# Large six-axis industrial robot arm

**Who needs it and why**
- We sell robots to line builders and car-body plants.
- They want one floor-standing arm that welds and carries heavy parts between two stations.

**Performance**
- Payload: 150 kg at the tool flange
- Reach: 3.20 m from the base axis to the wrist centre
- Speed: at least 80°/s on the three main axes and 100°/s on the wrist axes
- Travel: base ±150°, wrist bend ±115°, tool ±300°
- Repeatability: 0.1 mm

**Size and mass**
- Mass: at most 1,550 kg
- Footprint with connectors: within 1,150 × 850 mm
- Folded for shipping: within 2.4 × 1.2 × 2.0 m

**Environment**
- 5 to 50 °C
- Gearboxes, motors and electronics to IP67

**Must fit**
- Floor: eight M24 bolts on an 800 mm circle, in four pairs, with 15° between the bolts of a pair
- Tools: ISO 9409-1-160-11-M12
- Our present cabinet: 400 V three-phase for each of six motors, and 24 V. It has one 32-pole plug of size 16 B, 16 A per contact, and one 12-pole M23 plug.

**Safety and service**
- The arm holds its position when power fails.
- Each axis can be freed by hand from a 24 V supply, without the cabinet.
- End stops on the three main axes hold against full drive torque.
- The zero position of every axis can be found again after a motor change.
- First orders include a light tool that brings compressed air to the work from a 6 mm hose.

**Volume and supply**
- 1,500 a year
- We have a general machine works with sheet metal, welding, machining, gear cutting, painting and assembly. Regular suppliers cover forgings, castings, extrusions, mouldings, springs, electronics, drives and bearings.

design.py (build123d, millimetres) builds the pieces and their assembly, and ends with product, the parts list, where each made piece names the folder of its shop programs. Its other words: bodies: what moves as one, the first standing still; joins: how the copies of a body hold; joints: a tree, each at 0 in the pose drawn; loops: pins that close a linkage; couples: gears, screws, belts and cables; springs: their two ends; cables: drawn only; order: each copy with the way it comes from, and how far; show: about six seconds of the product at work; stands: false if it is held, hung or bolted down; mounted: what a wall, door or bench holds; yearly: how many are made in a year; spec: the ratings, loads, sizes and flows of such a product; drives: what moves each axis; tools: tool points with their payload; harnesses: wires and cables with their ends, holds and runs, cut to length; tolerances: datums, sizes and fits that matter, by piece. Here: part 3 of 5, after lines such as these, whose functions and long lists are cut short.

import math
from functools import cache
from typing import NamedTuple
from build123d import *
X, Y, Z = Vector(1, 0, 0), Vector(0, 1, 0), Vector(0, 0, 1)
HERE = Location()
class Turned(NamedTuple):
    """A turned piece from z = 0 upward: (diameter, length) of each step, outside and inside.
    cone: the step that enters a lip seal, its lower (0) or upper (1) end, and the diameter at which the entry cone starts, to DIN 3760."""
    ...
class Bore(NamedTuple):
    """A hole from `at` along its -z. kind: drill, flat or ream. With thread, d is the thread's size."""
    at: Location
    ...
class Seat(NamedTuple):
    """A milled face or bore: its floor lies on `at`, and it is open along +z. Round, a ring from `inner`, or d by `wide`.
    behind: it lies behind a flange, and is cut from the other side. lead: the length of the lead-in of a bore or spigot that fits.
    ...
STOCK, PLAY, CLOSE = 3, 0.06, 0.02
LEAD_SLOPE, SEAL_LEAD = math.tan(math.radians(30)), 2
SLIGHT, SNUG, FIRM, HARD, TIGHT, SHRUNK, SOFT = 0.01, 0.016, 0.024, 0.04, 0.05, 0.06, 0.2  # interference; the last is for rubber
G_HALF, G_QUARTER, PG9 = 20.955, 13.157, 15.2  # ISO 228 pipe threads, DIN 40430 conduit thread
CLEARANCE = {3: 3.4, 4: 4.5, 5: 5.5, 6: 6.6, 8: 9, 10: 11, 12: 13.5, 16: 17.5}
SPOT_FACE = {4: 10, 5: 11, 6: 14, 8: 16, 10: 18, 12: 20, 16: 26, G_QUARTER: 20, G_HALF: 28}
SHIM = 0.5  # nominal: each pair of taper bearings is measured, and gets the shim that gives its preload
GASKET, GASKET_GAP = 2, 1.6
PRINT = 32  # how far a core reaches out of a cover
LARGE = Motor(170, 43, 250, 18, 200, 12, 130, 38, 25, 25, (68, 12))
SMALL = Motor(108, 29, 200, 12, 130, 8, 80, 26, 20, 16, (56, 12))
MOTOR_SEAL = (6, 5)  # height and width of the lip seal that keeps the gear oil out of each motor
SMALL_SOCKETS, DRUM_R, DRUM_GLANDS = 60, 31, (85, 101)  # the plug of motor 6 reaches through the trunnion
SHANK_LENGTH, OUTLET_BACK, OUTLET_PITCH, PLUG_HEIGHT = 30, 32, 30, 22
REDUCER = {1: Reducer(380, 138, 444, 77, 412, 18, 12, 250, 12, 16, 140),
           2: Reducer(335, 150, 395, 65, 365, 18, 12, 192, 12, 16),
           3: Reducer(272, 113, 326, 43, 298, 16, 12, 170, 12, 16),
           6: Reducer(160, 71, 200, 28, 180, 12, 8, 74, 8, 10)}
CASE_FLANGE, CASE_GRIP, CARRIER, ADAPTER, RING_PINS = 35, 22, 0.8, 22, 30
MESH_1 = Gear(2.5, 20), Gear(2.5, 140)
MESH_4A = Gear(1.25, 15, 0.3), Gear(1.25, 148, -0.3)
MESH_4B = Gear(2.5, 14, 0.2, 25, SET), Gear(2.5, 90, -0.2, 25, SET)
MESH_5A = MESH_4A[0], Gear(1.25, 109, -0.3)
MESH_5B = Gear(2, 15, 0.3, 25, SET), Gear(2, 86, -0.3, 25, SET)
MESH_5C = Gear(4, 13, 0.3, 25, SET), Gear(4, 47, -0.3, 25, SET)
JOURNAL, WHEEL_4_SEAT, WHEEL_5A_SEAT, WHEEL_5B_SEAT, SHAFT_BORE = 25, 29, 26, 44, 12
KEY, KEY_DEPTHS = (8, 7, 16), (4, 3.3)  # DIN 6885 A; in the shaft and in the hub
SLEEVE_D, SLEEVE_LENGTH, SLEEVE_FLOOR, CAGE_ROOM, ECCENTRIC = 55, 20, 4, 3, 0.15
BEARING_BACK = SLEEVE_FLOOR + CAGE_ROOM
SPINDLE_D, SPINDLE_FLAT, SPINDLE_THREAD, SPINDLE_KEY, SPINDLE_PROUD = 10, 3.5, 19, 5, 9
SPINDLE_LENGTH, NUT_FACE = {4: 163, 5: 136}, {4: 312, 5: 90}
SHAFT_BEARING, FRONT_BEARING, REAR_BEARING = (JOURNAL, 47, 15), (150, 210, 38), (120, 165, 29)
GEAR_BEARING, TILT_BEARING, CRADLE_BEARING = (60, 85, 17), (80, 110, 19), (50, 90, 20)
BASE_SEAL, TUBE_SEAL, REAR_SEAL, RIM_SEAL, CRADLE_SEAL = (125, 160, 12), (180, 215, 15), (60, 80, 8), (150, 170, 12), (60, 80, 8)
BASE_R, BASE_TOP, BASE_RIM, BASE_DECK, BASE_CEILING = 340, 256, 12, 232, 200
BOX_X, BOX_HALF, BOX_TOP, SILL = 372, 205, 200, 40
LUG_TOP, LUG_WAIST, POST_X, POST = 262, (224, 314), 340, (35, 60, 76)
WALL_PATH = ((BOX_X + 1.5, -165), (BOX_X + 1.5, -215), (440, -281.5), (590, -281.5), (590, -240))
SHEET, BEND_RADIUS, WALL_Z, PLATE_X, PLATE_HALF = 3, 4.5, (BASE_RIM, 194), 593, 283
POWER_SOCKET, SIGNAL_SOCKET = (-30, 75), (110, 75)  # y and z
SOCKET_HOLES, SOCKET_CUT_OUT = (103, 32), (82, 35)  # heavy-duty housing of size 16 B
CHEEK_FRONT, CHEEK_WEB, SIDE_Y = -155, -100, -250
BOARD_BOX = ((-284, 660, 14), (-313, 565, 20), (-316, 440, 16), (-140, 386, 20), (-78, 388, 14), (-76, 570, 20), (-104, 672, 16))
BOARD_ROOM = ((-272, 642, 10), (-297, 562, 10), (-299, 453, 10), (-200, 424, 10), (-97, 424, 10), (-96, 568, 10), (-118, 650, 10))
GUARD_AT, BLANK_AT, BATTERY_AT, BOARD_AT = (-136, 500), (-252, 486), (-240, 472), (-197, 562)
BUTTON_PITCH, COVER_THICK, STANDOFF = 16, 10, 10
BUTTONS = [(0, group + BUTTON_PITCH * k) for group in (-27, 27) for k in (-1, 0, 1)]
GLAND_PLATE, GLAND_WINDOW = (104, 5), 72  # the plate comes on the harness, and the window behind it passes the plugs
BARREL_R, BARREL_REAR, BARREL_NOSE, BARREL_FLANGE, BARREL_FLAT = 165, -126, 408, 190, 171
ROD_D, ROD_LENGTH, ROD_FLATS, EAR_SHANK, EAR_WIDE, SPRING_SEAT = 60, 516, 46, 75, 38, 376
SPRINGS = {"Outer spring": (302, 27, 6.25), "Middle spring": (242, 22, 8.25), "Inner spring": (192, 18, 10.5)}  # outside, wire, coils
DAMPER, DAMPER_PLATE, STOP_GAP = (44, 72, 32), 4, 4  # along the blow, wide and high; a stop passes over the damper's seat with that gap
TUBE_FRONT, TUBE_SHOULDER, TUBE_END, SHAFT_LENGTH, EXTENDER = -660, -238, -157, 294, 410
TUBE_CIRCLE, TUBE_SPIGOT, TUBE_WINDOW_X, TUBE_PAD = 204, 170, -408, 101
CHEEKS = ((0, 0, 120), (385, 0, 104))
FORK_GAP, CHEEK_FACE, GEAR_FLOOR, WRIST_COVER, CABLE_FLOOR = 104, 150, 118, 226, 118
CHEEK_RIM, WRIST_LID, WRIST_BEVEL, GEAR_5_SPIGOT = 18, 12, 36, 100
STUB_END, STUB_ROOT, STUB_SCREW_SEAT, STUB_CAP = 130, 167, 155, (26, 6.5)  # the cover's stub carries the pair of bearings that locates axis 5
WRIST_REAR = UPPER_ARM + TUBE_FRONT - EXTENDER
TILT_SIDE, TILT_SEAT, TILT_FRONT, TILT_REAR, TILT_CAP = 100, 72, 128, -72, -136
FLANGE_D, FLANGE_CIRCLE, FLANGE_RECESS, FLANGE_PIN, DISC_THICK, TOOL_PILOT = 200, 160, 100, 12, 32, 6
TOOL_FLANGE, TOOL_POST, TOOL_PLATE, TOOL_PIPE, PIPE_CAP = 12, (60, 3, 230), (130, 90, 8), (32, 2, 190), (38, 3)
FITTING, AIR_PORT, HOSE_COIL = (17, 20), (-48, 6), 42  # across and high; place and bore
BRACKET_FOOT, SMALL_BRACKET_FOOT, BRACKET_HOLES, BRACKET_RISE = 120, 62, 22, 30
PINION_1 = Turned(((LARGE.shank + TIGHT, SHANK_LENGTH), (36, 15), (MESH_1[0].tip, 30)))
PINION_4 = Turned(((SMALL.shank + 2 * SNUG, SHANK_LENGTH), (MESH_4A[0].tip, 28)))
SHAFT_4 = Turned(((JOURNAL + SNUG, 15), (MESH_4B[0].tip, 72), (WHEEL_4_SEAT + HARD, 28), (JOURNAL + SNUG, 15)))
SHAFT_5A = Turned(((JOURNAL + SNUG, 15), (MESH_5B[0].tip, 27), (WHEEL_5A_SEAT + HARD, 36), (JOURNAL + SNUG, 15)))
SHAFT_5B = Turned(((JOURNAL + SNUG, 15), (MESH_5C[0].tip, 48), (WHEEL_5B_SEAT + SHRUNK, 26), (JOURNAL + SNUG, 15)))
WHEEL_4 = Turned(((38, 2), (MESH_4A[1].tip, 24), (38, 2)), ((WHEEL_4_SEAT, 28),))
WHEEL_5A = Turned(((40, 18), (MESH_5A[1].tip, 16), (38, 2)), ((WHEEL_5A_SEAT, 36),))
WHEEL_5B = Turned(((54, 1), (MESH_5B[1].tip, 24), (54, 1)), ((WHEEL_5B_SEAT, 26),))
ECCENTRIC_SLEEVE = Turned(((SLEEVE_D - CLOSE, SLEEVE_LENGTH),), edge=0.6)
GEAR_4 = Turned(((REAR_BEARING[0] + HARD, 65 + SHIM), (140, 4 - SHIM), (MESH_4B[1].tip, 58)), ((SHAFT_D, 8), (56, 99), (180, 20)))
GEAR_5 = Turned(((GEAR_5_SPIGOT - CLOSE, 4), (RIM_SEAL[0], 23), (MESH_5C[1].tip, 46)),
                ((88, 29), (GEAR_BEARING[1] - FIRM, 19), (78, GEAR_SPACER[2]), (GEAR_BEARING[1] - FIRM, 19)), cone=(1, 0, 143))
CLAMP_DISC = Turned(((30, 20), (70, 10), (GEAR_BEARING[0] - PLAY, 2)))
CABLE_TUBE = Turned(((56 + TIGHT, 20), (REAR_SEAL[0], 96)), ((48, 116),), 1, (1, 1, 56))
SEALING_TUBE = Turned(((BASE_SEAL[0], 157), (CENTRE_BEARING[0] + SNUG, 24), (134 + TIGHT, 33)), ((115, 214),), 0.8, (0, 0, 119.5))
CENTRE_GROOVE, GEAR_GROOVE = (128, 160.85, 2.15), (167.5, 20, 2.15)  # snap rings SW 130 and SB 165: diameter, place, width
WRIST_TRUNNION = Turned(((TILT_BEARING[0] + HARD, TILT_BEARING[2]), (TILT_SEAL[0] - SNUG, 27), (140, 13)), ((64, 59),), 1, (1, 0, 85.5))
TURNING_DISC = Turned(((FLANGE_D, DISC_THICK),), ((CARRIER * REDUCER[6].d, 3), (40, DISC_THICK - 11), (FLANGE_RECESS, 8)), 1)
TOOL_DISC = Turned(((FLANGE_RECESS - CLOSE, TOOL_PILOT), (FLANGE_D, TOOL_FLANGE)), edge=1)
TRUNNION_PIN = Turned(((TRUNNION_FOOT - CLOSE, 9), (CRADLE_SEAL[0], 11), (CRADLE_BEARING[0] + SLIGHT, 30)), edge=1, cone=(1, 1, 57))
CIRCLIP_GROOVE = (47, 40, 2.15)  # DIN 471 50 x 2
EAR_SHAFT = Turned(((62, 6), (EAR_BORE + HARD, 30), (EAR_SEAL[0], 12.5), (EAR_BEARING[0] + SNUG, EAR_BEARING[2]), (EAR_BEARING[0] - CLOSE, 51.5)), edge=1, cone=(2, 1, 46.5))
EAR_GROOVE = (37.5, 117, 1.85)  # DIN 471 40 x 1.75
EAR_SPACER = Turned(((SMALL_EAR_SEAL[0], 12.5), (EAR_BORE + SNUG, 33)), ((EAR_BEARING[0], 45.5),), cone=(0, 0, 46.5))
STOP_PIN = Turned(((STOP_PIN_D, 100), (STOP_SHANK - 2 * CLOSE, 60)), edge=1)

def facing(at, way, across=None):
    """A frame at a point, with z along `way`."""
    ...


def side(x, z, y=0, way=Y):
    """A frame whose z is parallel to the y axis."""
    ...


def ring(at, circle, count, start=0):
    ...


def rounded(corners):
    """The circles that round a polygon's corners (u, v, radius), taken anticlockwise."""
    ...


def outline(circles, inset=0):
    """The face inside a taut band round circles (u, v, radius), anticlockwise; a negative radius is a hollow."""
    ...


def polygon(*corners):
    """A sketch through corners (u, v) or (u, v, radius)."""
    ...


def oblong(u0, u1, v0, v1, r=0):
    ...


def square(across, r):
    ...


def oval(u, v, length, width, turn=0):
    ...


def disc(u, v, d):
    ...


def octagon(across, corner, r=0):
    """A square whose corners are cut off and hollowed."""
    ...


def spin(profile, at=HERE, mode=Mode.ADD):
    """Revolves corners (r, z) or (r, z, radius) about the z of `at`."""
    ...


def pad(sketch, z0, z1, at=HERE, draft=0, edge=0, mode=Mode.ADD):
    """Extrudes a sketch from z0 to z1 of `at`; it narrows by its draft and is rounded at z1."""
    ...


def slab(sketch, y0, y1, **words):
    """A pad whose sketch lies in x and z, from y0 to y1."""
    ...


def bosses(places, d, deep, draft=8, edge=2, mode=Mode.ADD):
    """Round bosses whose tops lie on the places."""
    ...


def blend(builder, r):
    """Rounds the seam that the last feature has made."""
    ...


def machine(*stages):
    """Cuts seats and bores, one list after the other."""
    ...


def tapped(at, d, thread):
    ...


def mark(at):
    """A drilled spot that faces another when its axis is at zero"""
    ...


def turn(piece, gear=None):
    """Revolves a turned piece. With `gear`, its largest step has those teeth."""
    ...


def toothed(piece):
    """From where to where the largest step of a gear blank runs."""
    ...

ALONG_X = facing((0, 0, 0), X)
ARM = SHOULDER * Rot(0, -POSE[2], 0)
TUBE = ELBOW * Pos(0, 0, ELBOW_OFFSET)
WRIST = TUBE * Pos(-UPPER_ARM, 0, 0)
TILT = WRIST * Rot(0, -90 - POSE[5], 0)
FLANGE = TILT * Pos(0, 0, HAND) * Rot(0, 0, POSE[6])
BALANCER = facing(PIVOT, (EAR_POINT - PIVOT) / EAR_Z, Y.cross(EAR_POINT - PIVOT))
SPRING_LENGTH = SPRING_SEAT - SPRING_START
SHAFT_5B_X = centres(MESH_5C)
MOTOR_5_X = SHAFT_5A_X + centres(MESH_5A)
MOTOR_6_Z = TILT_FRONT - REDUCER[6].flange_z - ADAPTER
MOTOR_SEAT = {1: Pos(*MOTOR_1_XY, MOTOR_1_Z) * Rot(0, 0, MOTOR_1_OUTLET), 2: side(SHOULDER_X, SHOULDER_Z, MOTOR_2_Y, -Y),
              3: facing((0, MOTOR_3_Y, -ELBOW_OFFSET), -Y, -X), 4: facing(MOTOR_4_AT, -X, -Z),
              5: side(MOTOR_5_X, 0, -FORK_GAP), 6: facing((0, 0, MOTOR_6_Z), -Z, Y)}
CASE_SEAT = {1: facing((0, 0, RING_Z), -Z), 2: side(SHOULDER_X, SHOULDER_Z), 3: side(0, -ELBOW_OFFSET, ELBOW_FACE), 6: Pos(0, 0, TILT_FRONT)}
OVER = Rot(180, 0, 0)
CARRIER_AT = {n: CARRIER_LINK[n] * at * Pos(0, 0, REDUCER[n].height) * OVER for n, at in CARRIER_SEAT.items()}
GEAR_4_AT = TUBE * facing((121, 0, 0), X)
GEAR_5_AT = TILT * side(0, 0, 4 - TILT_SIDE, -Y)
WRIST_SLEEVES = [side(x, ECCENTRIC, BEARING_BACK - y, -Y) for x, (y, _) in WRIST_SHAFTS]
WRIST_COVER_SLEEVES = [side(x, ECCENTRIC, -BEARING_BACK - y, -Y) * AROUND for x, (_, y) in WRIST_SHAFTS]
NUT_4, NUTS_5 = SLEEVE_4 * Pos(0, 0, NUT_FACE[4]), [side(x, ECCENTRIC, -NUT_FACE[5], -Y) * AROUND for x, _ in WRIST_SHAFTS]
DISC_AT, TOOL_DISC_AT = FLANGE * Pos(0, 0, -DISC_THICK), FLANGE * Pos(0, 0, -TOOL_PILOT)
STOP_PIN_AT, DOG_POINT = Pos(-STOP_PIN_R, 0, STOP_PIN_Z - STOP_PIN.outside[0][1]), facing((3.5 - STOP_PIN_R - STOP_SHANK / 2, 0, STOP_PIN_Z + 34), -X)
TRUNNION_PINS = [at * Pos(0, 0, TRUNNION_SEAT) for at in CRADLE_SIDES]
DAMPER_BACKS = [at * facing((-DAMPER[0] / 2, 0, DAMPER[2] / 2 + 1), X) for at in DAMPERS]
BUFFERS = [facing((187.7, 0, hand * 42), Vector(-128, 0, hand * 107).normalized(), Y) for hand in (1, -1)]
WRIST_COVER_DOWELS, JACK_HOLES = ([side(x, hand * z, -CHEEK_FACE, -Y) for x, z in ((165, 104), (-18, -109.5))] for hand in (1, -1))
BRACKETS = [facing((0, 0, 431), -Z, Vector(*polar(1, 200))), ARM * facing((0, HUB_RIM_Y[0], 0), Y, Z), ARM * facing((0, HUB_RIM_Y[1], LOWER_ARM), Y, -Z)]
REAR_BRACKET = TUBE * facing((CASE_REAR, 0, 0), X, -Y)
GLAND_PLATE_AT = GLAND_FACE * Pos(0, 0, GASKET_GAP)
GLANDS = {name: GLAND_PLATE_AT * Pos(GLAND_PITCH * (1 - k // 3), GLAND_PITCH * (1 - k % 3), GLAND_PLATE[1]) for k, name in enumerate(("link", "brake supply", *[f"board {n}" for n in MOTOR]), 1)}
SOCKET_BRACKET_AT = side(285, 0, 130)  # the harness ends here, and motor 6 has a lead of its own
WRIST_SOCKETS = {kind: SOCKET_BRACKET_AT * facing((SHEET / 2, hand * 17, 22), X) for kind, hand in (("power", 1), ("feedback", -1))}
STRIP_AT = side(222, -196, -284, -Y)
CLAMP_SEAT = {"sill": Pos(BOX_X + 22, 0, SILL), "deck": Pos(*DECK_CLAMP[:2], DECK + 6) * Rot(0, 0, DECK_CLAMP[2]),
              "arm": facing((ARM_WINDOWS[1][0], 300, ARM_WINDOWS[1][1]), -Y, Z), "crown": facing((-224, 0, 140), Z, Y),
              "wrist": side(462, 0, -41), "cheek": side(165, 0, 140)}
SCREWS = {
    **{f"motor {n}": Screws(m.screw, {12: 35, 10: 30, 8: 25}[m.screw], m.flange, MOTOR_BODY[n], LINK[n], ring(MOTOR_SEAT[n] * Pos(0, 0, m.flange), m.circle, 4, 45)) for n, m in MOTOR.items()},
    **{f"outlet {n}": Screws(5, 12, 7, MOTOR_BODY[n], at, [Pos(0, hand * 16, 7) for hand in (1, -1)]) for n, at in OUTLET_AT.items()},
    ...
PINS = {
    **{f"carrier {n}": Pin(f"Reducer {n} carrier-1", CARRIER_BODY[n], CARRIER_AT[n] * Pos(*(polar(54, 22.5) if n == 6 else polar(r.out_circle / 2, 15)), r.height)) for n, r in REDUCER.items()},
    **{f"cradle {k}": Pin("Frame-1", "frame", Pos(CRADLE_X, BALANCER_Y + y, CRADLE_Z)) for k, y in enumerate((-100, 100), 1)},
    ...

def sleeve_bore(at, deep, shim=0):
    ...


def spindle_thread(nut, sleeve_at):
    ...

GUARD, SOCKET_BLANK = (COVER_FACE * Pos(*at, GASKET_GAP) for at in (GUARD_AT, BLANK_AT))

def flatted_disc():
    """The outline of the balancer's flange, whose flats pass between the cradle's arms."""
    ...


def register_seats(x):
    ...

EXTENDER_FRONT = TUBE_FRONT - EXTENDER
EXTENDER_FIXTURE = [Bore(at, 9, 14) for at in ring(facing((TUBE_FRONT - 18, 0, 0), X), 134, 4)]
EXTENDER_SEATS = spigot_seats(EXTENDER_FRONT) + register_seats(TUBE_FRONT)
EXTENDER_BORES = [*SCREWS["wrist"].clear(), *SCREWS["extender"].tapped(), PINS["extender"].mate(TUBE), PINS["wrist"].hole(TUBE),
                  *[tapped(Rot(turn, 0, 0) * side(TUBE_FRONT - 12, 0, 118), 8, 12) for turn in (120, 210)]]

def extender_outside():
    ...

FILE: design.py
@cache
def extender_room():
    with BuildPart() as room:
        spin([(0, EXTENDER_FRONT - 60), (77, EXTENDER_FRONT - 60), (77, TUBE_FRONT - 30, 3), (58, TUBE_FRONT - 30, 3), (58, TUBE_FRONT - 18, 3), (77, TUBE_FRONT - 18, 3),
              (77, TUBE_FRONT + 55), (0, TUBE_FRONT + 55)], ALONG_X)
    return room.part


@cache
def make_arm_extender():
    with BuildPart() as extender:
        add(extender_outside())
        add(extender_room(), mode=Mode.SUBTRACT)
        machine(EXTENDER_SEATS, EXTENDER_FIXTURE + EXTENDER_BORES)
    return extender.part


# ---------------------------------------------------------------- wrist

WRIST_FIXTURE = [Bore(side(456, z, y, way), 9, 86) for z in (-90, 90) for y, way in ((-84, -Y), (84, Y))]
WRIST_SEATS = [*register_seats(WRIST_REAR), *[Seat("cover face", side(185, 0, 0, way) * Pos(0, 0, CHEEK_FACE - gap), 650, STOCK + 1, wide=280) for way, gap in ((Y, GASKET_GAP), (-Y, 0))],
               Seat("seal bore", side(0, 0, 1 - FORK_GAP, -Y), RIM_SEAL[1], GEAR_FLOOR - FORK_GAP + 1, fit=True, lead=SEAL_LEAD),
               sleeve_bore(WRIST_SLEEVES[0], SLEEVE_LENGTH - 1), sleeve_bore(WRIST_SLEEVES[1], SLEEVE_LENGTH - 2), Seat("nut face", NUTS_5[1], 27, STOCK + 1, behind=True),
               Seat("motor 5 register", MOTOR_SEAT[5] * Pos(0, 0, STOCK + 1) * OVER, SMALL.spigot, 23, fit=True, lead=0), Seat("motor 5 face", MOTOR_SEAT[5], 116, STOCK + 1, wide=116),
               Seat("trunnion face", side(0, 0, CABLE_FLOOR), 146, STOCK + 1), Seat("trunnion bore", side(0, 0, FORK_GAP - 1), 90, 15, fit=True)]
WRIST_BORES = [*[bore for name in ("wrist", "wrist cover", "cable cover", "motor 5", "clamp wrist", "clamp cheek", "socket bracket") for bore in SCREWS[name].tapped(WRIST)],
               *SCREWS["trunnion"].tapped(WRIST, CABLE_FLOOR - FORK_GAP), PINS["wrist"].mate(WRIST), mark(facing((-CHEEKS[0][2], FORK_GAP + 6, 0), -X)),
               *[Bore(at, 8, 13, "ream") for at in WRIST_COVER_DOWELS], *[tapped(at, 6, 12) for at in BUFFERS],
               Bore(NUTS_5[0] * Pos(0, 0, STOCK + 1), 26, STOCK + 1, "flat"), *map(spindle_thread, NUTS_5, WRIST_SLEEVES)]


@cache
def wrist_outside():
    with BuildPart() as wrist:
        slab(outline(CHEEKS), -CHEEK_FACE - STOCK, CHEEK_FACE - GASKET_GAP + STOCK)
        spin([(0, 270), (100, 270), (124, 370, 200), (112, 478, 20), (117, 488, 4), (117, WRIST_REAR + STOCK), (0, WRIST_REAR + STOCK)], ALONG_X)
        blend(wrist, 10)
        bosses([bore.at for bore in WRIST_FIXTURE], 18, 40, 4)
        slab(polygon((-150, -150), (278, -150), (171, -22, 20), (171, 22, 20), (278, 150), (-150, 150)), -FORK_GAP, FORK_GAP, mode=Mode.SUBTRACT)
        bosses([NUTS_5[1] * Pos(0, 0, -2)], 65, 13, 12)
        bosses([NUTS_5[1] * Pos(0, 0, STOCK)], 24, 6, edge=0)
    return wrist.part


@cache
def wrist_room():
    with BuildPart() as room:
        slab(outline(((280, 0, 86), (385, 0, 86))), CHEEK_FACE, STOCK - FORK_GAP, edge=8)
        pad(disc(0, 0, 158), 400, WRIST_REAR + 50, ALONG_X)
        slab(outline(CHEEKS, 16), CHEEK_FACE + 40, CABLE_FLOOR + STOCK, edge=1.5)
        slab(outline(CHEEKS, CHEEK_RIM), -CHEEK_FACE - 40, -GEAR_FLOOR, edge=2)
        slab(oblong(MOTOR_5_X - 59, MOTOR_5_X + 59, -59, 59, 13), 1 - GEAR_FLOOR, -GEAR_FLOOR - 4, draft=10, mode=Mode.SUBTRACT)
        bosses([WRIST_SLEEVES[0] * Pos(0, 0, SLEEVE_LENGTH - 1)], SLEEVE_D + 15, 14, 3, mode=Mode.SUBTRACT)
        bosses([NUTS_5[0] * Pos(0, 0, STOCK)], 24, 16, edge=0, mode=Mode.SUBTRACT)
        slab(disc(MOTOR_5_X, 0, SMALL.spigot - 2 * STOCK), -130, -90)
        slab(disc(0, 0, RIM_SEAL[1] - 2 * STOCK), -130, -90)
        slab(disc(0, 0, 90 - 2 * STOCK), 90, 130)
        pad(oblong(-14, 28, -29, 29, 6), -70, 0, CLAMP_SEAT["wrist"], mode=Mode.SUBTRACT)
        pad(oblong(-14, 14, -29, 29, 6), -25, 0, CLAMP_SEAT["cheek"], mode=Mode.SUBTRACT)
        for hand in (1, -1):
            pad(oblong(-32, -6, hand * 69, hand * 100, 8), -24, 0, SOCKET_BRACKET_AT, mode=Mode.SUBTRACT)
    return room.part


@cache
def make_wrist_housing():
    with BuildPart() as wrist:
        add(wrist_outside())
        add(wrist_room(), mode=Mode.SUBTRACT)
        machine(WRIST_SEATS, WRIST_FIXTURE + WRIST_BORES)
    return wrist.part

# Where teeth pass the cover's rim and bosses, their way is milled free
WRIST_COVER_SEATS = [Seat("stub end", side(0, 0, -STUB_END), 90, STOCK + 1), Seat("joint face", side(0, 0, -CHEEK_FACE), 1020, STOCK + 1, inner=100, wide=280),
                     Seat("stub", side(0, 0, -STUB_ROOT), 100, STUB_ROOT - STUB_END, GEAR_BEARING[0] - SNUG, fit=True, root=1),
                     Seat("way of the wheel", side(SHAFT_5B_X, 0, -199), 179, 199 - CHEEK_FACE),
                     *[sleeve_bore(at, SLEEVE_LENGTH - 2, SHIM) for at in WRIST_COVER_SLEEVES],
                     Seat("stub shoulder", side(0, 0, -STUB_ROOT - 7), 100, 7, 74, root=1),
                     Seat("cap bore", side(0, 0, -STUB_SCREW_SEAT, -Y), STUB_CAP[0], WRIST_COVER - STUB_SCREW_SEAT, fit=True, lead=0)]
WRIST_COVER_BORES = [*SCREWS["wrist cover"].spots(30), *SCREWS["wrist cover"].clear(), *SCREWS["stub"].clear(),
                     *SCREWS["wrist plugs"].spots(4), *[Bore(at, G_QUARTER, 25, thread=16) for at in SCREWS["wrist plugs"].places],
                     *[bore for at in JACK_HOLES for bore in (Bore(at * Pos(0, 0, 56), CLEARANCE[8], 40, "flat"), tapped(at * Pos(0, 0, 16), 8, 19))],
                     *[Bore(side(x, z, -WRIST_COVER, -Y), d, 6, "flat") for x, z, d in ((104, -41, 6), (49, 63, 9))]]
WRIST_COVER_FIXTURE = [Bore(at * OVER, 8, 54, "ream") for at in WRIST_COVER_DOWELS]  # the dowels' holes


def dish(way, high, bevel, inset=0):
    """The outside or the inside of a dished cover with a wide bevel, on the cheek that looks along `way`."""
    at = Location(Plane.XZ) if way < 0 else Location(Plane.XZ) * OVER
    lid = pad(outline(CHEEKS, inset), CHEEK_FACE - STOCK, high, at, draft=2, mode=Mode.PRIVATE)
    lid = lid.chamfer(bevel, None, lid.edges().group_by(Axis.Y)[0 if way < 0 else -1])
    add(lid.fillet(12, lid.edges().group_by(Axis.Y)[0 if way < 0 else -1]))


def core_print(way, inset):
    slab(outline(CHEEKS, inset), way * (CHEEK_FACE - STOCK), way * (CHEEK_FACE - PRINT), draft=2)


def cover_stub(mode):
    """The stub as cast, on its hub."""
    spin([(0, STOCK - STUB_END), (34, STOCK - STUB_END), (40, -STUB_ROOT - 12, 3), (60, -STUB_ROOT - 12, 6), (64, 2 - WRIST_COVER), (0, 2 - WRIST_COVER)], side(0, 0), mode)


@cache
def wrist_cover_outside():
    with BuildPart() as cover:
        dish(-1, WRIST_COVER, WRIST_BEVEL)
        cover_stub(Mode.ADD)
        slab(disc(0, 0, STUB_CAP[0] - STOCK), -WRIST_COVER, -STUB_SCREW_SEAT - STOCK, draft=1.5, edge=3, mode=Mode.SUBTRACT)
    return cover.part


@cache
def wrist_cover_room():
    with BuildPart() as room:
        dish(-1, WRIST_COVER - WRIST_LID, 22, CHEEK_RIM)
        core_print(-1, CHEEK_RIM)
        cover_stub(Mode.SUBTRACT)
        for turn in range(90, 271, 45):  # ribs tie the hub to the rim
            pad(oblong(50, 125, -11, 11), -WRIST_COVER, -STUB_ROOT - 13, side(0, 0) * Rot(0, 0, turn), draft=2, edge=3, mode=Mode.SUBTRACT)
        bosses([at * Pos(0, 0, -12) * OVER for at in SCREWS["wrist cover"].places], 30, 45, 1, mode=Mode.SUBTRACT)
        bosses([at * Pos(0, 0, SLEEVE_LENGTH - 2) for at in WRIST_COVER_SLEEVES], SLEEVE_D + 19, 18, mode=Mode.SUBTRACT)
        bosses([at * Pos(0, 0, -20) * OVER for at in SCREWS["wrist plugs"].places], 28, 14, mode=Mode.SUBTRACT)
    return room.part


@cache
def make_wrist_cover():
    with BuildPart() as cover:
        add(wrist_cover_outside())
        add(wrist_cover_room(), mode=Mode.SUBTRACT)
        machine(WRIST_COVER_SEATS, WRIST_COVER_FIXTURE + WRIST_COVER_BORES)
    return cover.part


CABLE_COVER_SEATS = [Seat("joint face", side(185, 0, CHEEK_FACE, -Y), 650, STOCK + 1, wide=280)]
CABLE_COVER_BORES = [*SCREWS["cable cover"].spots(26, 12), *SCREWS["cable cover"].clear()]


@cache
def cable_cover_outside():
    with BuildPart() as cover:
        dish(1, 186, 24)
    return cover.part


@cache
def cable_cover_room():
    with BuildPart() as room:
        slab(outline(CHEEKS, 15), CHEEK_FACE - STOCK, 179, draft=20, edge=3)
        core_print(1, 15)
    return room.part


@cache
def make_cable_cover():
    with BuildPart() as cover:
        add(cable_cover_outside())
        add(cable_cover_room(), mode=Mode.SUBTRACT)
        machine(CABLE_COVER_SEATS, CABLE_COVER_BORES)
    return cover.part


TILT_FLOOR = MOTOR_6_Z - 12  # the register ends short of the blind holes for the gear of axis 5
TILT_SEATS = [Seat("reducer 6 face", CASE_SEAT[6], 230, STOCK + 1), Seat("reducer 6 register", Pos(0, 0, TILT_FLOOR), REDUCER[6].d, TILT_FRONT - TILT_FLOOR, fit=True),
              Seat("cover face", Pos(0, 0, TILT_REAR) * OVER, 220, STOCK + 1),
              *[Seat("side face", side(0, 0, 0, way) * Pos(0, 0, TILT_SIDE), 170, STOCK + 1) for way in (Y, -Y)],
              Seat("gear register", side(0, 0, 5 - TILT_SIDE, -Y), GEAR_5_SPIGOT, 5, fit=True),
              Seat("bearing bore", side(0, 0, TILT_SEAT), TILT_BEARING[1] - FIRM, TILT_SIDE - TILT_SEAT, fit=True, lead=SEAL_LEAD)]
TILT_FIXTURE = [Bore(Pos(x, y, 52), 6.6, 14) for x in (-66, 66) for y in (-16, 16)]
TILT_BORES = [*[bore for name in ("case 6", "gear 5", "tilt cover") for bore in SCREWS[name].tapped(TILT)], PINS["gear 5"].hole(TILT), mark(side(0, CHEEKS[0][2], 99))]


@cache
def tilt_outside():
    with BuildPart() as housing:
        spin([(0, TILT_REAR - STOCK), (91, TILT_REAR - STOCK), (91, TILT_FRONT - 50, 20), (99, TILT_FRONT - 27, 10), (99, TILT_FRONT + STOCK), (0, TILT_FRONT + STOCK)])
        slab(disc(0, 0, 142), -TILT_SIDE - STOCK, TILT_SIDE + STOCK)
        blend(housing, 5)
    return housing.part


@cache
def tilt_room():
    with BuildPart() as room:
        pad((disc(0, 0, 154) & oblong(-90, 90, -70, TILT_SEAT - 6)).face(), TILT_REAR - 45, TILT_FRONT + 45)
        for x in (-74, 74):
            pad(oblong(x - 15, x + 15, -25, 25, 6), 40, 52, mode=Mode.SUBTRACT)
        slab(disc(0, 0, 100), 40, 140)
    return room.part


@cache
def make_tilt_housing():
    with BuildPart() as housing:
        add(tilt_outside())
        add(tilt_room(), mode=Mode.SUBTRACT)
        machine(TILT_SEATS, TILT_FIXTURE + TILT_BORES)
    return housing.part


TILT_COVER_SEATS = [Seat("joint face", Pos(0, 0, TILT_REAR), 220, STOCK + 1)]
TILT_COVER_BORES = [*SCREWS["tilt cover"].spots(4, 11), *SCREWS["tilt cover"].clear()]


@cache
def tilt_cover_outside():
    with BuildPart() as cover:
        spin([(0, TILT_REAR + STOCK), (91, TILT_REAR + STOCK), (90.5, TILT_REAR - 8, 2), (77, TILT_REAR - 9, 3), (74, TILT_CAP, 22), (0, TILT_CAP)])
    return cover.part


@cache
def tilt_cover_room():
    with BuildPart() as room:
        spin([(0, TILT_REAR + PRINT), (69, TILT_REAR + PRINT), (70, TILT_REAR + STOCK), (67, TILT_CAP + 7, 15), (0, TILT_CAP + 7)])
    return room.part


@cache
def make_tilt_cover():
    with BuildPart() as cover:
        add(tilt_cover_outside())
        add(tilt_cover_room(), mode=Mode.SUBTRACT)
        machine(TILT_COVER_SEATS, TILT_COVER_BORES)
    return cover.part


# ---------------------------------------------------------------- gears and turned pieces

def turned_piece(piece, gear=None, bores=()):
    with BuildPart() as part:
        turn(piece, gear)
        if bores:
            machine(bores)
    return part.part


def grooved(piece, d, z, width, bores=()):
    with BuildPart() as pin:
        add(turned_piece(piece, bores=bores))
        spin([(d / 2, z), (d, z), (d, z + width), (d / 2, z + width)], mode=Mode.SUBTRACT)
    return pin.part


def key_place(shaft, wheel):
    """The middle of a keyway's floor."""
    return facing((wheel.inside[0][0] / 2 - KEY_DEPTHS[0], 0, toothed(shaft)[1] + wheel.inside[0][1] / 2), X, Z)


def shaft_bores(shaft):
    """The way of the spindle, drilled from both ends."""
    length = sum(long for _, long in shaft.outside)
    return [Bore(at, SHAFT_BORE, length // 2 + 2) for at in (OVER, Pos(0, 0, length))]


def pinion_shaft(shaft, gear, wheel):
    with BuildPart() as part:
        add(turned_piece(shaft, gear, shaft_bores(shaft)))
        pad(oval(0, 0, KEY[2], KEY[0]), 0, 5, key_place(shaft, wheel), mode=Mode.SUBTRACT)
    return part.part


def keyway_top(wheel):
    return wheel.inside[0][0] / 2 + KEY_DEPTHS[1]


def keyed_wheel(wheel, gear):
    with BuildPart() as part:
        add(turned_piece(wheel, gear))
        pad(oblong(0, keyway_top(wheel), -KEY[0] / 2, KEY[0] / 2), 0, wheel.inside[0][1], mode=Mode.SUBTRACT)
    return part.part


GEAR_4_BORES = [*SCREWS["gear 4"].spots(34, 19), *SCREWS["gear 4"].clear(), PINS["gear 4"].mate(GEAR_4_AT)]
GEAR_5_BORES = [*SCREWS["gear 5"].spots(26), *SCREWS["gear 5"].clear(), PINS["gear 5"].mate(GEAR_5_AT)]
DISC_BORES = [*SCREWS["carrier 6"].spots(11, frame=DISC_AT), *SCREWS["carrier 6"].clear(DISC_AT), PINS["carrier 6"].mate(DISC_AT), mark(side(0, 6, FLANGE_D / 2))]
DISC_PATTERN = [*[Bore(at * Pos(0, 0, -TOOL_FLANGE), 12, DISC_THICK + 2, thread=18) for at in SCREWS["tool"].seen_from(DISC_AT)], Bore(Pos(FLANGE_CIRCLE / 2, 0, DISC_THICK), FLANGE_PIN, 15, "ream")]
SLEEVE_SEATS = [Seat("bearing bore", Pos(0, -ECCENTRIC, BEARING_BACK), SHAFT_BEARING[1] - FIRM, SLEEVE_LENGTH - BEARING_BACK, fit=True),
                Seat("room for the cage", Pos(0, -ECCENTRIC, SLEEVE_FLOOR), 41, CAGE_ROOM)]
CLAMP_DISC_BORES = [tapped(OVER, 12, 36)]
STOP_PIN_BORES = [Bore(STOP_PIN_AT.inverse() * DOG_POINT * Pos(0, 0, 4), 7.1, 4)]
EAR_SHAFT_BORES = [tapped(OVER, 12, 24)]  # for a puller
TRUNNION_PIN_BORES = [SCREWS["trunnion pins"].spots(17, frame=TRUNNION_PINS[0])[0], SCREWS["trunnion pins"].clear(TRUNNION_PINS[0])[0]]


@cache
def make_axis_1_pinion():
    return turned_piece(PINION_1, MESH_1[0])


@cache
def make_wrist_pinion():
    return turned_piece(PINION_4, MESH_4A[0])


@cache
def make_axis_4_pinion_shaft():
    return pinion_shaft(SHAFT_4, MESH_4B[0], WHEEL_4)


@cache
def make_axis_5_first_shaft():
    return pinion_shaft(SHAFT_5A, MESH_5B[0], WHEEL_5A)


@cache
def make_axis_5_second_shaft():
    return pinion_shaft(SHAFT_5B, MESH_5C[0], WHEEL_5B)


@cache
def make_axis_4_wheel():
    return keyed_wheel(WHEEL_4, MESH_4A[1])


@cache
def make_axis_5_first_wheel():
    return keyed_wheel(WHEEL_5A, MESH_5A[1])


@cache
def make_axis_5_second_wheel():
    return keyed_wheel(WHEEL_5B, MESH_5B[1])


@cache
def make_axis_4_gear():
    return turned_piece(GEAR_4, MESH_4B[1], GEAR_4_BORES)


@cache
def make_axis_5_gear():
    return turned_piece(GEAR_5, MESH_5C[1], GEAR_5_BORES)


def spindle_hole():
    return (disc(0, 0, SPINDLE_D + 4 * PLAY) & oblong(-SPINDLE_D, SPINDLE_D, -SPINDLE_D, SPINDLE_FLAT + 2 * PLAY)).face()


@cache
def make_eccentric_sleeve():
    """A cup that turns in its seat. The flat of its hole lies on its thick side"""
    with BuildPart() as part:
        turn(ECCENTRIC_SLEEVE)
        machine(SLEEVE_SEATS)
        pad(spindle_hole(), 0, SLEEVE_FLOOR, mode=Mode.SUBTRACT)
    return part.part


SPINDLE_SOCKET = Bore(OVER, SPINDLE_KEY, 7)


@cache
def make_spindle(n):
    """It passes through a hollow pinion shaft and turns both its sleeves alike. So the play is set with the gearbox shut, and a sealing nut locks it"""
    with BuildPart() as spindle:
        turn(Turned(((SPINDLE_D, SPINDLE_LENGTH[n]),), edge=1))
        pad(oblong(-SPINDLE_D, SPINDLE_D, SPINDLE_FLAT, SPINDLE_D), SPINDLE_THREAD - 2, SPINDLE_LENGTH[n], mode=Mode.SUBTRACT)
        machine([SPINDLE_SOCKET])
        with BuildSketch():
            RegularPolygon((SPINDLE_KEY + PLAY) / 2, 6, major_radius=False)
        extrude(amount=SPINDLE_KEY, mode=Mode.SUBTRACT)
    return spindle.part


@cache
def make_clamp_disc():
    """The screw through the stub draws it against the inner rings of the gear bearings"""
    return turned_piece(CLAMP_DISC, bores=CLAMP_DISC_BORES)


@cache
def make_cable_tube():
    return turned_piece(CABLE_TUBE)


@cache
def make_sealing_tube():
    return grooved(SEALING_TUBE, *CENTRE_GROOVE)


@cache
def make_wrist_trunnion():
    return turned_piece(WRIST_TRUNNION, bores=SCREWS["trunnion"].clear())


@cache
def make_turning_disc():
    return turned_piece(TURNING_DISC, bores=DISC_BORES + DISC_PATTERN)


@cache
def make_ear_shaft():
    return grooved(EAR_SHAFT, *EAR_GROOVE, EAR_SHAFT_BORES)


@cache
def make_ear_spacer():
    return turned_piece(EAR_SPACER)


@cache
def make_stop_pin():
    return turned_piece(STOP_PIN, bores=STOP_PIN_BORES)


@cache
def make_trunnion_pin():
    return grooved(TRUNNION_PIN, *CIRCLIP_GROOVE, TRUNNION_PIN_BORES)


ROD_NECK = Pos(0, 0, ROD_LENGTH - 14)
ROD_SEATS = [Seat("piston end", OVER, 80, 2), Seat("ear end", Pos(0, 0, ROD_LENGTH), 80, 2), Seat("neck", ROD_NECK, 100, 14, 54),
             *[Seat("spanner flat", ROD_NECK * Pos(0, hand * (ROD_FLATS + 30) / 2), 70, 14, wide=30) for hand in (1, -1)]]
ROD_LEAD_INS = [Seat("rod", at * Pos(0, 0, -10), 80, 10, ROD_D, fit=True, lead=lead) for at, lead in ((OVER, 1.5), (ROD_NECK, 3))]
ROD_BORES = [*SCREWS["piston"].tapped(), tapped(Pos(0, 0, ROD_LENGTH), 24, 44)]
POST_AT = Pos(POST_X, 0, LUG_TOP)
POST_BORES = [*SCREWS["post"].spots(12, frame=POST_AT), *SCREWS["post"].clear(POST_AT), *[tapped(side(-11, z, -POST[1] / 2, -Y), 4, 8) for z in (26, 54)]]


@cache
def make_piston_rod():
    with BuildPart() as rod:
        pad(disc(0, 0, ROD_D), 0, ROD_LENGTH)
        machine(ROD_SEATS, ROD_LEAD_INS, ROD_BORES)
    return rod.part


@cache
def make_calibration_post():
    with BuildPart() as post:
        with BuildSketch():
            RectangleRounded(POST[0], POST[1], 3)
        extrude(amount=POST[2])
        machine(POST_BORES)
    return post.part


def spring(outside, wire, _):  # peened and preset, with ground ends, and wound against its neighbour; drawn as the room that it takes
    return sleeve(outside - 2 * wire, outside, SPRING_LENGTH)


@cache
def make_outer_spring():
    return spring(*SPRINGS["Outer spring"])


@cache
def make_middle_spring():
    return spring(*SPRINGS["Middle spring"])


@cache
def make_inner_spring():
    return spring(*SPRINGS["Inner spring"])


# ---------------------------------------------------------------- sheet metal and the tool

class Strip(NamedTuple):
    """A bent strip: the corners of its middle line in x and y of `at`, and its width along z."""
    path: tuple
    width: tuple
    at: Location
    bores: list


def bent(strip):
    with BuildPart() as part:
        with BuildSketch(Plane(strip.at).offset(strip.width[0])):
            with BuildLine():
                FilletPolyline(*strip.path, radius=BEND_RADIUS + SHEET / 2)
            trace(line_width=SHEET)
        extrude(amount=strip.width[1] - strip.width[0], dir=strip.at.z_axis.direction)
        machine(strip.bores)
    return part.part


def plate(sketch, thickness, bores):
    with BuildPart() as part:
        pad(sketch, 0, thickness)
        machine(bores)
    return part.part


UPRIGHT = Location(Plane.XZ)
WALL = Strip(WALL_PATH, WALL_Z, HERE, SCREWS["walls"].clear()[:2] + SCREWS["connector plate"].clinched()[:2])
CONNECTOR_PLATE = Strip(((PLATE_X, WALL_Z[0]), (PLATE_X, BOX_TOP - SHEET / 2), (625, BOX_TOP - SHEET / 2)), (-PLATE_HALF, PLATE_HALF), UPRIGHT,
                        [*SCREWS["connector plate"].clear(), *SCREWS["lid rear"].clinched(), *SCREWS["power socket"].clinched(), *SCREWS["signal socket"].tapped(),
                         Seat("power socket", facing((PLATE_X - 2, *POWER_SOCKET), X), SOCKET_CUT_OUT[0], 4, wide=SOCKET_CUT_OUT[1]), Bore(facing((PLATE_X + 2, *SIGNAL_SOCKET), X), 21, 5)])
BRACKET = Strip(((-BRACKET_FOOT - 12, SHEET / 2), (-23.5, SHEET / 2), (-23.5, 46)), (-35, 35), UPRIGHT, SCREWS["bracket 2"].clear() + SCREWS["clamp axis 2"].clinched(BRACKETS[1]))
SMALL_BRACKET = Strip(((-SMALL_BRACKET_FOOT - 12, SHEET / 2), (-16.5, SHEET / 2), (-16.5, 43)), (-27, 27), UPRIGHT, SCREWS["bracket 4"].clear() + SCREWS["clamp axis 4"].clinched(REAR_BRACKET))
SOCKET_BRACKET = Strip(((-29, SHEET / 2), (0, SHEET / 2), (0, 37)), (-85, 85), UPRIGHT, [Bore(SOCKET_BRACKET_AT.inverse() * at, 16.3, 4) for at in WRIST_SOCKETS.values()] + SCREWS["socket bracket"].clear())
GLAND_PLATE_BORES = [*SCREWS["gland plate"].clear(GLAND_PLATE_AT), *[tapped(GLAND_PLATE_AT.inverse() * at, PG9, GLAND_PLATE[1] + 3) for at in GLANDS.values()]]
LID_AT, END_PLATE_AT, END_CAP_AT = Pos(0, 0, BOX_TOP), BALANCER * Pos(0, 0, BARREL_REAR - 15), BALANCER * Pos(0, 0, BARREL_REAR - 19)
FLOOR_PLATE_AT = Pos(0, 0, BASE_RIM - 2)
TUBE_COVER_AT = TUBE * side(TUBE_WINDOW_X, 0, -TUBE_PAD, -Y)
TOOL_PLATE_AT = FLANGE * Pos(0, 0, TOOL_FLANGE + TOOL_POST[2])
PIPE_PLATE_AT = TOOL_PLATE_AT * Pos(0, 0, TOOL_PLATE[2] + GASKET_GAP)
PIPE_AT = PIPE_PLATE_AT * facing((-TOOL_PIPE[2] / 2 - 10, 0, TOOL_PLATE[2] + TOOL_PIPE[0] / 2), X)
FITTING_AT = TOOL_PLATE_AT * Pos(AIR_PORT[0], 0) * OVER
TOOL_PLATE_BORES = [tapped(Pos(AIR_PORT[0], 0) * OVER, G_QUARTER, 11)]
PIPE_BORES = [Bore(PIPE_AT.inverse() * FITTING_AT * Pos(0, 0, -2 * TOOL_PLATE[2] - GASKET_GAP), AIR_PORT[1], 5)]
LID_BORES = SCREWS["lid front"].clear(LID_AT) + SCREWS["lid rear"].clear(LID_AT)
END_PLATE_BORES = SCREWS["end plate"].clear(END_PLATE_AT) + SCREWS["end cap"].tapped(END_PLATE_AT, 15)
TOOL_FLANGE_BORES = [*SCREWS["tool"].clear(TOOL_DISC_AT), Bore(Pos(FLANGE_CIRCLE / 2, 0, TOOL_PILOT + TOOL_FLANGE), FLANGE_PIN, 15, "ream")]
PIPE_PLATE_BORES = [*SCREWS["pipe plate"].tapped(PIPE_PLATE_AT), Bore(Pos(AIR_PORT[0], 0) * OVER, AIR_PORT[1], 10)]


@cache
def make_connector_wall():
    return bent(WALL)


@cache
def make_connector_plate():
    return bent(CONNECTOR_PLATE)


@cache
def make_cable_bracket():
    return bent(BRACKET)


@cache
def make_small_cable_bracket():
    return bent(SMALL_BRACKET)


@cache
def make_socket_bracket():
    return bent(SOCKET_BRACKET)


@cache
def make_gland_plate():
    return plate(square(GLAND_PLATE[0], 8), GLAND_PLATE[1], GLAND_PLATE_BORES)


@cache
def make_connector_lid():
    half = [(366, 40, 4), (350, 46, 4), (350, 200, 6), (436, 290, 10), (600, 290, 8), (628, 262, 8)]
    return plate(polygon(*half, *[(x, -y, r) for x, y, r in half[::-1]]), 2, LID_BORES)


@cache
def make_floor_plate():
    """It closes the base and the connector box from below, and the loop of the trunk slides on it"""
    half = [(PLATE_X - 6, 275, 8), (442, 275, 8), (365, 215, -8), (276, 217, -10)]
    return plate(outline((*half, (0, 0, BASE_R - 2), *[(x, -y, r) for x, y, r in half[::-1]])), 2, SCREWS["floor plate"].clear(FLOOR_PLATE_AT))


@cache
def make_cable_strip():
    return plate(oblong(-14, 14, -30, 72, 5), SHEET, SCREWS["strip"].clear(TUBE * STRIP_AT) + SCREWS["clamp strip"].clinched(TUBE * STRIP_AT))


@cache
def make_balancer_end_plate():
    return plate((flatted_disc() - disc(0, 0, 110)).face(), 15, END_PLATE_BORES)


@cache
def make_balancer_end_cap():
    return plate(disc(0, 0, 190), 4, SCREWS["end cap"].clear(END_CAP_AT))


@cache
def make_tube_cover():
    return plate(oval(0, 0, 182, 100), SHEET, SCREWS["tube cover"].clear(TUBE_COVER_AT))


@cache
def make_socket_blank():
    return plate(oblong(-34, 34, -30, 30, 6), 5, SCREWS["socket blank"].clear(SOCKET_BLANK))


@cache
def make_damper_plate():
    return plate(damper_outline(), DAMPER_PLATE, SCREWS["dampers"].clear(ARM * DAMPER_BACKS[0])[:1])


@cache
def make_tool_flange():
    return turned_piece(TOOL_DISC, bores=TOOL_FLANGE_BORES)


@cache
def make_tool_plate():
    return plate(oblong(-TOOL_PLATE[0] / 2, TOOL_PLATE[0] / 2, -TOOL_PLATE[1] / 2, TOOL_PLATE[1] / 2, 6), TOOL_PLATE[2], SCREWS["pipe plate"].clear(TOOL_PLATE_AT) + TOOL_PLATE_BORES)


@cache
def make_pipe_plate():
    return plate(oblong(-TOOL_PLATE[0] / 2, TOOL_PLATE[0] / 2, -TOOL_PLATE[1] / 2, TOOL_PLATE[1] / 2, 6), TOOL_PLATE[2], PIPE_PLATE_BORES)


@cache
def make_tool_post():
    across, wall, length = TOOL_POST
    with BuildPart() as post:
        with BuildSketch():
            RectangleRounded(across, across, 2 * wall)
            RectangleRounded(across - 2 * wall, across - 2 * wall, wall, mode=Mode.SUBTRACT)
        extrude(amount=length)
    return post.part


@cache
def make_tool_pipe():
    with BuildPart() as pipe:
        add(sleeve(TOOL_PIPE[0] - 2 * TOOL_PIPE[1], TOOL_PIPE[0], TOOL_PIPE[2]))
        machine(PIPE_BORES)
    return pipe.part


@cache
def make_pipe_cap():
    """It closes the end away from the work."""
    return sleeve(0, *PIPE_CAP)


# ---------------------------------------------------------------- mouldings and boards

def damper_outline():
    return oblong(-DAMPER[1] / 2, DAMPER[1] / 2, -DAMPER[2] / 2, DAMPER[2] / 2, 5)


@cache
def make_damper():
    """90 Shore A, bonded to its plate. The screw's head lies at the bottom of the hole."""
    with BuildPart() as damper:
        pad(damper_outline(), 0, DAMPER[0] - DAMPER_PLATE, draft=1, edge=2)
        pad(disc(0, 0, 15.5), DAMPER[0] - DAMPER_PLATE, 0, draft=1, mode=Mode.SUBTRACT)
    return damper.part


@cache
def protection_tube_room():
    return spin([(0, 2.8), (59.5, 2.8), (54.4, 2.4, 4), (52.4, -216), (0, -216)], mode=Mode.PRIVATE)


@cache
def make_protection_tube():  # it hangs by its flange under the cable bracket
    with BuildPart() as tube:
        spin([(0, 2.8), (66.45, 2.8), (66.5, 0), (57.3, 0), (55.3, -216), (0, -216)])
        add(protection_tube_room(), mode=Mode.SUBTRACT)
    return tube.part


@cache
def make_button_guard():
    with BuildPart() as guard:
        pad(oval(0, 0, 140, 44, 90), 0, 16, draft=2)
        pad(oval(0, 0, 135, 39, 90), 16, 2.5, draft=2, edge=1.5, mode=Mode.SUBTRACT)
        slab(polygon((4, 16), (14, 6), (30, 6), (30, 16)), -75, 75, mode=Mode.SUBTRACT)
        with BuildSketch():
            with Locations(*BUTTONS):
                Circle(6.5)
        extrude(amount=3, mode=Mode.SUBTRACT)
        machine(SCREWS["guard"].clear(GUARD))
    return guard.part


# Gaskets are drawn as cut, so their squeeze lies in the two faces
UNDER_COVER = Pos(0, 0, -(GASKET + GASKET_GAP) / 2)
BOARD_GASKET_AT, CHEEK_GASKET_AT = side(0, 0, SIDE_Y, -Y) * UNDER_COVER, side(0, 0, CHEEK_FACE) * UNDER_COVER


@cache
def make_board_gasket():
    return plate((outline(rounded(BOARD_BOX)) - outline(rounded(BOARD_ROOM))).face(), GASKET, SCREWS["board cover"].clear(BOARD_GASKET_AT))


@cache
def make_gland_gasket():
    return plate((square(GLAND_PLATE[0], 8) - square(GLAND_WINDOW, 8)).face(), GASKET, SCREWS["gland plate"].clear(GLAND_PLATE_AT * UNDER_COVER))


@cache
def make_cheek_gasket():
    return plate((outline(CHEEKS) - outline(CHEEKS, 16)).face(), GASKET, SCREWS["cable cover"].clear(WRIST * CHEEK_GASKET_AT))


@cache
def make_button_gasket():
    """Its holes close round the buttons' barrels."""
    return plate(oval(0, 0, 140, 44, 90), GASKET, [*SCREWS["guard"].clear(GUARD * UNDER_COVER), *[Bore(Pos(*at, GASKET), 12 - 2 * SOFT, GASKET) for at in BUTTONS]])


@cache
def make_blank_gasket():
    return plate(oblong(-34, 34, -30, 30, 6), GASKET, [*SCREWS["socket blank"].clear(SOCKET_BLANK * UNDER_COVER), Bore(Pos(0, 0, GASKET), 42, GASKET)])


@cache
def make_pipe_gasket():
    return plate(oblong(-TOOL_PLATE[0] / 2, TOOL_PLATE[0] / 2, -TOOL_PLATE[1] / 2, TOOL_PLATE[1] / 2, 6), GASKET,
                 [*SCREWS["pipe plate"].clear(PIPE_PLATE_AT * UNDER_COVER), Bore(Pos(AIR_PORT[0], 0, GASKET), 14, GASKET)])


MEASUREMENT_BOARD, BRAKE_BOARD = (148, 118), (60, 126)
MEASUREMENT_AT, BRAKE_AT = side(*BOARD_AT, CHEEK_WEB - STANDOFF, -Y), side(*GUARD_AT, SIDE_Y + STANDOFF + 1.6, -Y)


def bare_board(size, holes):
    return plate(oblong(-size[0] / 2, size[0] / 2, -size[1] / 2, size[1] / 2), 1.6, [Bore(at, 4.3, 3) for at in holes])


@cache
def make_serial_measurement_board():
    return bare_board(MEASUREMENT_BOARD, SCREWS["measurement board"].seen_from(MEASUREMENT_AT))


@cache
def make_brake_release_board():
    return bare_board(BRAKE_BOARD, SCREWS["brake board"].seen_from(BRAKE_AT))


# ---------------------------------------------------------------- bought: motors

def sleeve(bore, outside, z1, z0=0):
    with BuildPart() as part:
        spin([(bore / 2, z0), (outside / 2, z0), (outside / 2, z1), (bore / 2, z1)])
    return part.part


SMALL_THREADS = [Bore(facing((SMALL_SOCKETS, 0, MOTOR_6_Z + hand * 16), X), 5, 8) for hand in (1, -1)]


def motor_levels(m):
    """Where the stator, the rear bearing, the brake and the connection box begin."""
    shield = round(0.62 * m.length)
    return m.flange + 8, shield, shield + m.bearing[1] + 2, round(0.78 * m.length)

@cache
def make_motor_case(m):
    stator, shield, brake, box = motor_levels(m)
    with BuildPart() as case:
        pad((oblong(-m.side / 2, m.side / 2, -m.side / 2, m.side / 2) & disc(0, 0, m.circle + 2 * m.screw)).face(), 0, m.flange)
        pad(octagon(m.side - 1, m.corner, 5), m.flange, box)
        pad(disc(0, 0, m.spigot - PLAY), 0, -4, edge=0.8)
        if m == LARGE:
            groove = pad(oblong(m.side / 2 - 4.5, m.side, -1.25, 1.25), m.flange + 18, box - 14, mode=Mode.PRIVATE)
            add([Rot(0, 0, 90 * k) * Pos(0, hand * v) * groove for k in range(4) for hand in (1, -1) for v in (23, 28, 33)], mode=Mode.SUBTRACT)
        if m != SMALL:
            machine([Bore(side(0, m.flange / 2, hand * m.side / 2, hand * Y), 5, 8) for hand in (1, -1)])
        r, hole, bearing = 0.43 * m.side, m.shaft / 2 + 0.5, m.bearing[0]
        spin([(0, -4), (hole, -4), (hole, 2), (bearing / 2, 2), (bearing / 2, stator - 4), (r, stator - 4), (r, shield), (bearing / 2, shield), (bearing / 2, brake - 2),
              (hole, brake - 2), (hole, brake), (r, brake), (r, box), (0, box)], mode=Mode.SUBTRACT)
        add(sleeve(m.spigot + 4, m.spigot + 12, 2.4), mode=Mode.SUBTRACT)
        pad(disc(0, 0, m.shaft + 2 * MOTOR_SEAL[0]), -4, MOTOR_SEAL[1] - 4, mode=Mode.SUBTRACT)
        with Locations((0, 0, m.flange)):
            with PolarLocations(m.circle / 2, 4, 45):
                Hole(CLEARANCE[m.screw] / 2, m.flange)
        if m == SMALL:  # the pad for its plug
            pad(oblong(-20, 20, MOTOR_6_Z - 22, MOTOR_6_Z + 22, 6), m.side / 2 - 4, SMALL_SOCKETS, ALONG_X)
            machine(SMALL_THREADS)
    return case.part


@cache
def make_motor_box(m):
    box = motor_levels(m)[3]
    with BuildPart() as cap:
        pad(octagon(m.side, m.corner, 5), box, m.length - 5)
        pad(octagon(m.side - 2, m.corner - 0.5, 5), m.length - 5, m.length, edge=2)
        pad(octagon(m.side - 20, m.corner - 6, 5), box, m.length - 5, mode=Mode.SUBTRACT)
        notch = pad(oblong((m.side - 1.2 * m.corner) / math.sqrt(2) - 2, m.side, -8, 8), box, box + 3, mode=Mode.PRIVATE)
        add([Rot(0, 0, 45 + 90 * k) * notch for k in range(4)], mode=Mode.SUBTRACT)
        inner, outer = m.side / 2 - m.corner - 3, m.side / 2 - 7
        bosses([Rot(0, 0, 90 * k) * Pos(outer, hand * inner, m.length + 2) for k in range(4) for hand in (1, -1)], 7, 2, edge=1)
        if m != SMALL:
            outlet = facing((m.side / 2, 0, m.length - OUTLET_BACK), X)
            machine([Bore(outlet, 20, 12), *[Bore(outlet * Pos(0, hand * 16), 5, 8) for hand in (1, -1)]])
    return cap.part


@cache
def make_motor_stator(m):
    low, high = motor_levels(m)[0], motor_levels(m)[1] - 3
    bore, r = 0.295 * m.side, 0.43 * m.side
    with BuildPart() as stator:
        spin([(bore + 3, low, 3), (r - 4, low, 3), (r - 4, low + 8), (r, low + 8), (r, high - 8), (r - 4, high - 8), (r - 4, high, 3), (bore + 3, high, 3),
              (bore + 3, high - 8), (bore, high - 8), (bore, low + 8), (bore + 3, low + 8)])
    return stator.part


@cache
def make_motor_rotor(m):
    stator, shield, brake, _ = motor_levels(m)
    r, shaft, collar = 0.295 * m.side - 0.8, m.shaft / 2, m.bearing[1] + 2.05
    with BuildPart() as rotor:
        spin([(0, -m.shaft_length), (shaft, -m.shaft_length), (shaft, collar), (shaft + 4, collar), (shaft + 4, stator + 8), (r, stator + 8), (r, shield - 11), (shaft + 4, shield - 11),
              (shaft + 4, shield - 0.05), (shaft, shield - 0.05), (shaft, brake + 0.3), (r, brake + 0.3), (r, brake + 5), (10, brake + 5), (10, m.length - 20), (0, m.length - 20)])
        spin([(0, 0), (m.shank / 2 + 0.6, 0), (m.shank / 2, 1), (m.shank / 2, SHANK_LENGTH + 1), (0, SHANK_LENGTH + 1)], Pos(0, 0, -m.shaft_length), Mode.SUBTRACT)
    return rotor.part


@cache
def make_motor_bearing(m):
    return sleeve(m.shaft + PLAY, *m.bearing)


def make_motor_shaft_seal(m):
    return make_seal((m.shaft - SOFT, m.shaft + 2 * MOTOR_SEAL[0], MOTOR_SEAL[1]))


@cache
def make_motor_brake(m):
    z, r = motor_levels(m)[2], 0.295 * m.side + 1
    with BuildPart() as brake:
        spin([(r, z), (r + 9, z), (r + 9, z + 26), (12, z + 26), (12, z + 5.3), (r, z + 5.3)])
    return brake.part


@cache
def make_motor_resolver(m):
    return sleeve(21, 52, m.length - 22, motor_levels(m)[2] + 26)


@cache
def make_motor_o_ring(m):
    with BuildPart() as cord:
        with Locations((0, 0, 1.2)):
            Torus(m.spigot / 2 + 4, 1.5)
    return cord.part


@cache
def make_motor_plug():
    with BuildPart() as plug:
        pad(oval(0, 0, 66, 44), 0, 7, edge=1.5)
        for hand, across in ((1, 24), (-1, 19)):
            with BuildSketch(Plane.XY.offset(7)):
                with Locations((hand * OUTLET_PITCH / 2, 0)):
                    RegularPolygon(across / 2, 6, major_radius=False, rotation=30)
            extrude(amount=9)
            pad(disc(hand * OUTLET_PITCH / 2, 0, across - 2), 16, PLUG_HEIGHT, edge=2)
        machine(SCREWS["outlet 1"].clear())
    return plug.part


@cache
def make_wrist_plug():
    with BuildPart() as plug:
        pad(oblong(-20, 20, -22, 22, 6), 0, 7)
        pad(oval(0, 0, 38, 20), 7, DRUM_GLANDS[0])
        pad(disc(0, 0, 2 * DRUM_R - 4), DRUM_GLANDS[0] - 8, DRUM_GLANDS[1] + 10, edge=2)
        for high in DRUM_GLANDS:
            pad(disc(0, 0, 15), -10, 8, side(-DRUM_R, high), edge=2)
        machine(SCREWS["outlet 6"].clear() + SCREWS["outlet 6"].spots(110))
    return plug.part


# ---------------------------------------------------------------- bought: reducers

def reducer_sizes(r):
    """Radius, height, the cranks' circle and the input gear's radius."""
    return r.d / 2, r.height, r.d * (0.6 if r.bore else 0.45), 80 if r.bore else round(r.d / 20)


def on_thirds(circle, start=0):
    return [Rot(0, 0, start + 120 * k) * Pos(circle / 2, 0) for k in range(3)]


@cache
def make_reducer_case(n):
    r = REDUCER[n]
    R, H, _, _ = reducer_sizes(r)
    top, end = r.flange_z + CASE_FLANGE, H - 8
    with BuildPart() as case:
        spin([(0.88 * R, 0), (R - 4, 0), (R - 4, r.flange_z - 24), (R - PLAY / 2, r.flange_z - 22), (R - PLAY / 2, end), (0.88 * R, end),
              (0.88 * R, 0.64 * H), (0.84 * R, 0.64 * H), (0.84 * R, 0.36 * H), (0.88 * R, 0.36 * H)])
        spin([(R - 2, r.flange_z), (r.flange_d / 2, r.flange_z), (r.flange_d / 2, top, 1), (R - 2, top)])
        with BuildSketch(Plane.XY.offset(0.365 * H)):
            with PolarLocations(0.84 * R, RING_PINS, 3):
                Circle(0.022 * R)
        extrude(amount=0.27 * H)
        heads = ring(Pos(0, 0, r.flange_z + CASE_GRIP), r.case_circle, r.case_screws, 180 / r.case_screws)
        machine([Bore(at * Pos(0, 0, 13), SPOT_FACE[r.case_screw] - 1, 13, "flat") for at in heads] + [Bore(at, CLEARANCE[r.case_screw], CASE_GRIP) for at in heads])
        if n == 6:  # the flange for its motor, its oil ports and its zero mark
            add(sleeve(SMALL.spigot, r.d - 8, 0, -ADAPTER))
            machine([Bore(at, SMALL.screw, 17, "flat") for at in ring(Pos(0, 0, -ADAPTER) * OVER, SMALL.circle, 4, 45)])
            ports = SCREWS["reducer 6 plugs"]
            machine([*ports.spots(5), *[Bore(at, G_QUARTER, 30, "flat", 14) for at in ports.places], mark(side(0, top - 6, r.flange_d / 2))])
    return case.part


def carrier_threads(r):
    return [Bore(at, r.out_screw, 1.7 * r.out_screw, "flat") for at in ring(Pos(0, 0, r.height), r.out_circle, r.out_screws)]


@cache
def make_reducer_carrier(n):
    r = REDUCER[n]
    R, H, cranks, _ = reducer_sizes(r)
    with BuildPart() as carrier:
        add(sleeve(max(r.bore, 0.3 * R), 1.52 * R, 0.36 * H, 0.19 * H))
        spin([(r.bore / 2, 0.64 * H), (0.76 * R, 0.64 * H), (0.76 * R, 0.76 * H), (CARRIER * R - PLAY / 2, 0.76 * H), (CARRIER * R - PLAY / 2, H, 1), (r.bore / 2, H)])
        add([at * pad(disc(0, 0, 0.27 * R), 0.36 * H, 0.64 * H, mode=Mode.PRIVATE) for at in on_thirds(cranks, 75)])
        machine([Bore(at * Pos(0, 0, 0.19 * H) * OVER, 0.14 * R, 0.52 * H, "flat") for at in on_thirds(cranks, 15)] + carrier_threads(r) + [PINS[f"carrier {n}"].hole(CARRIER_AT[n])])
    return carrier.part
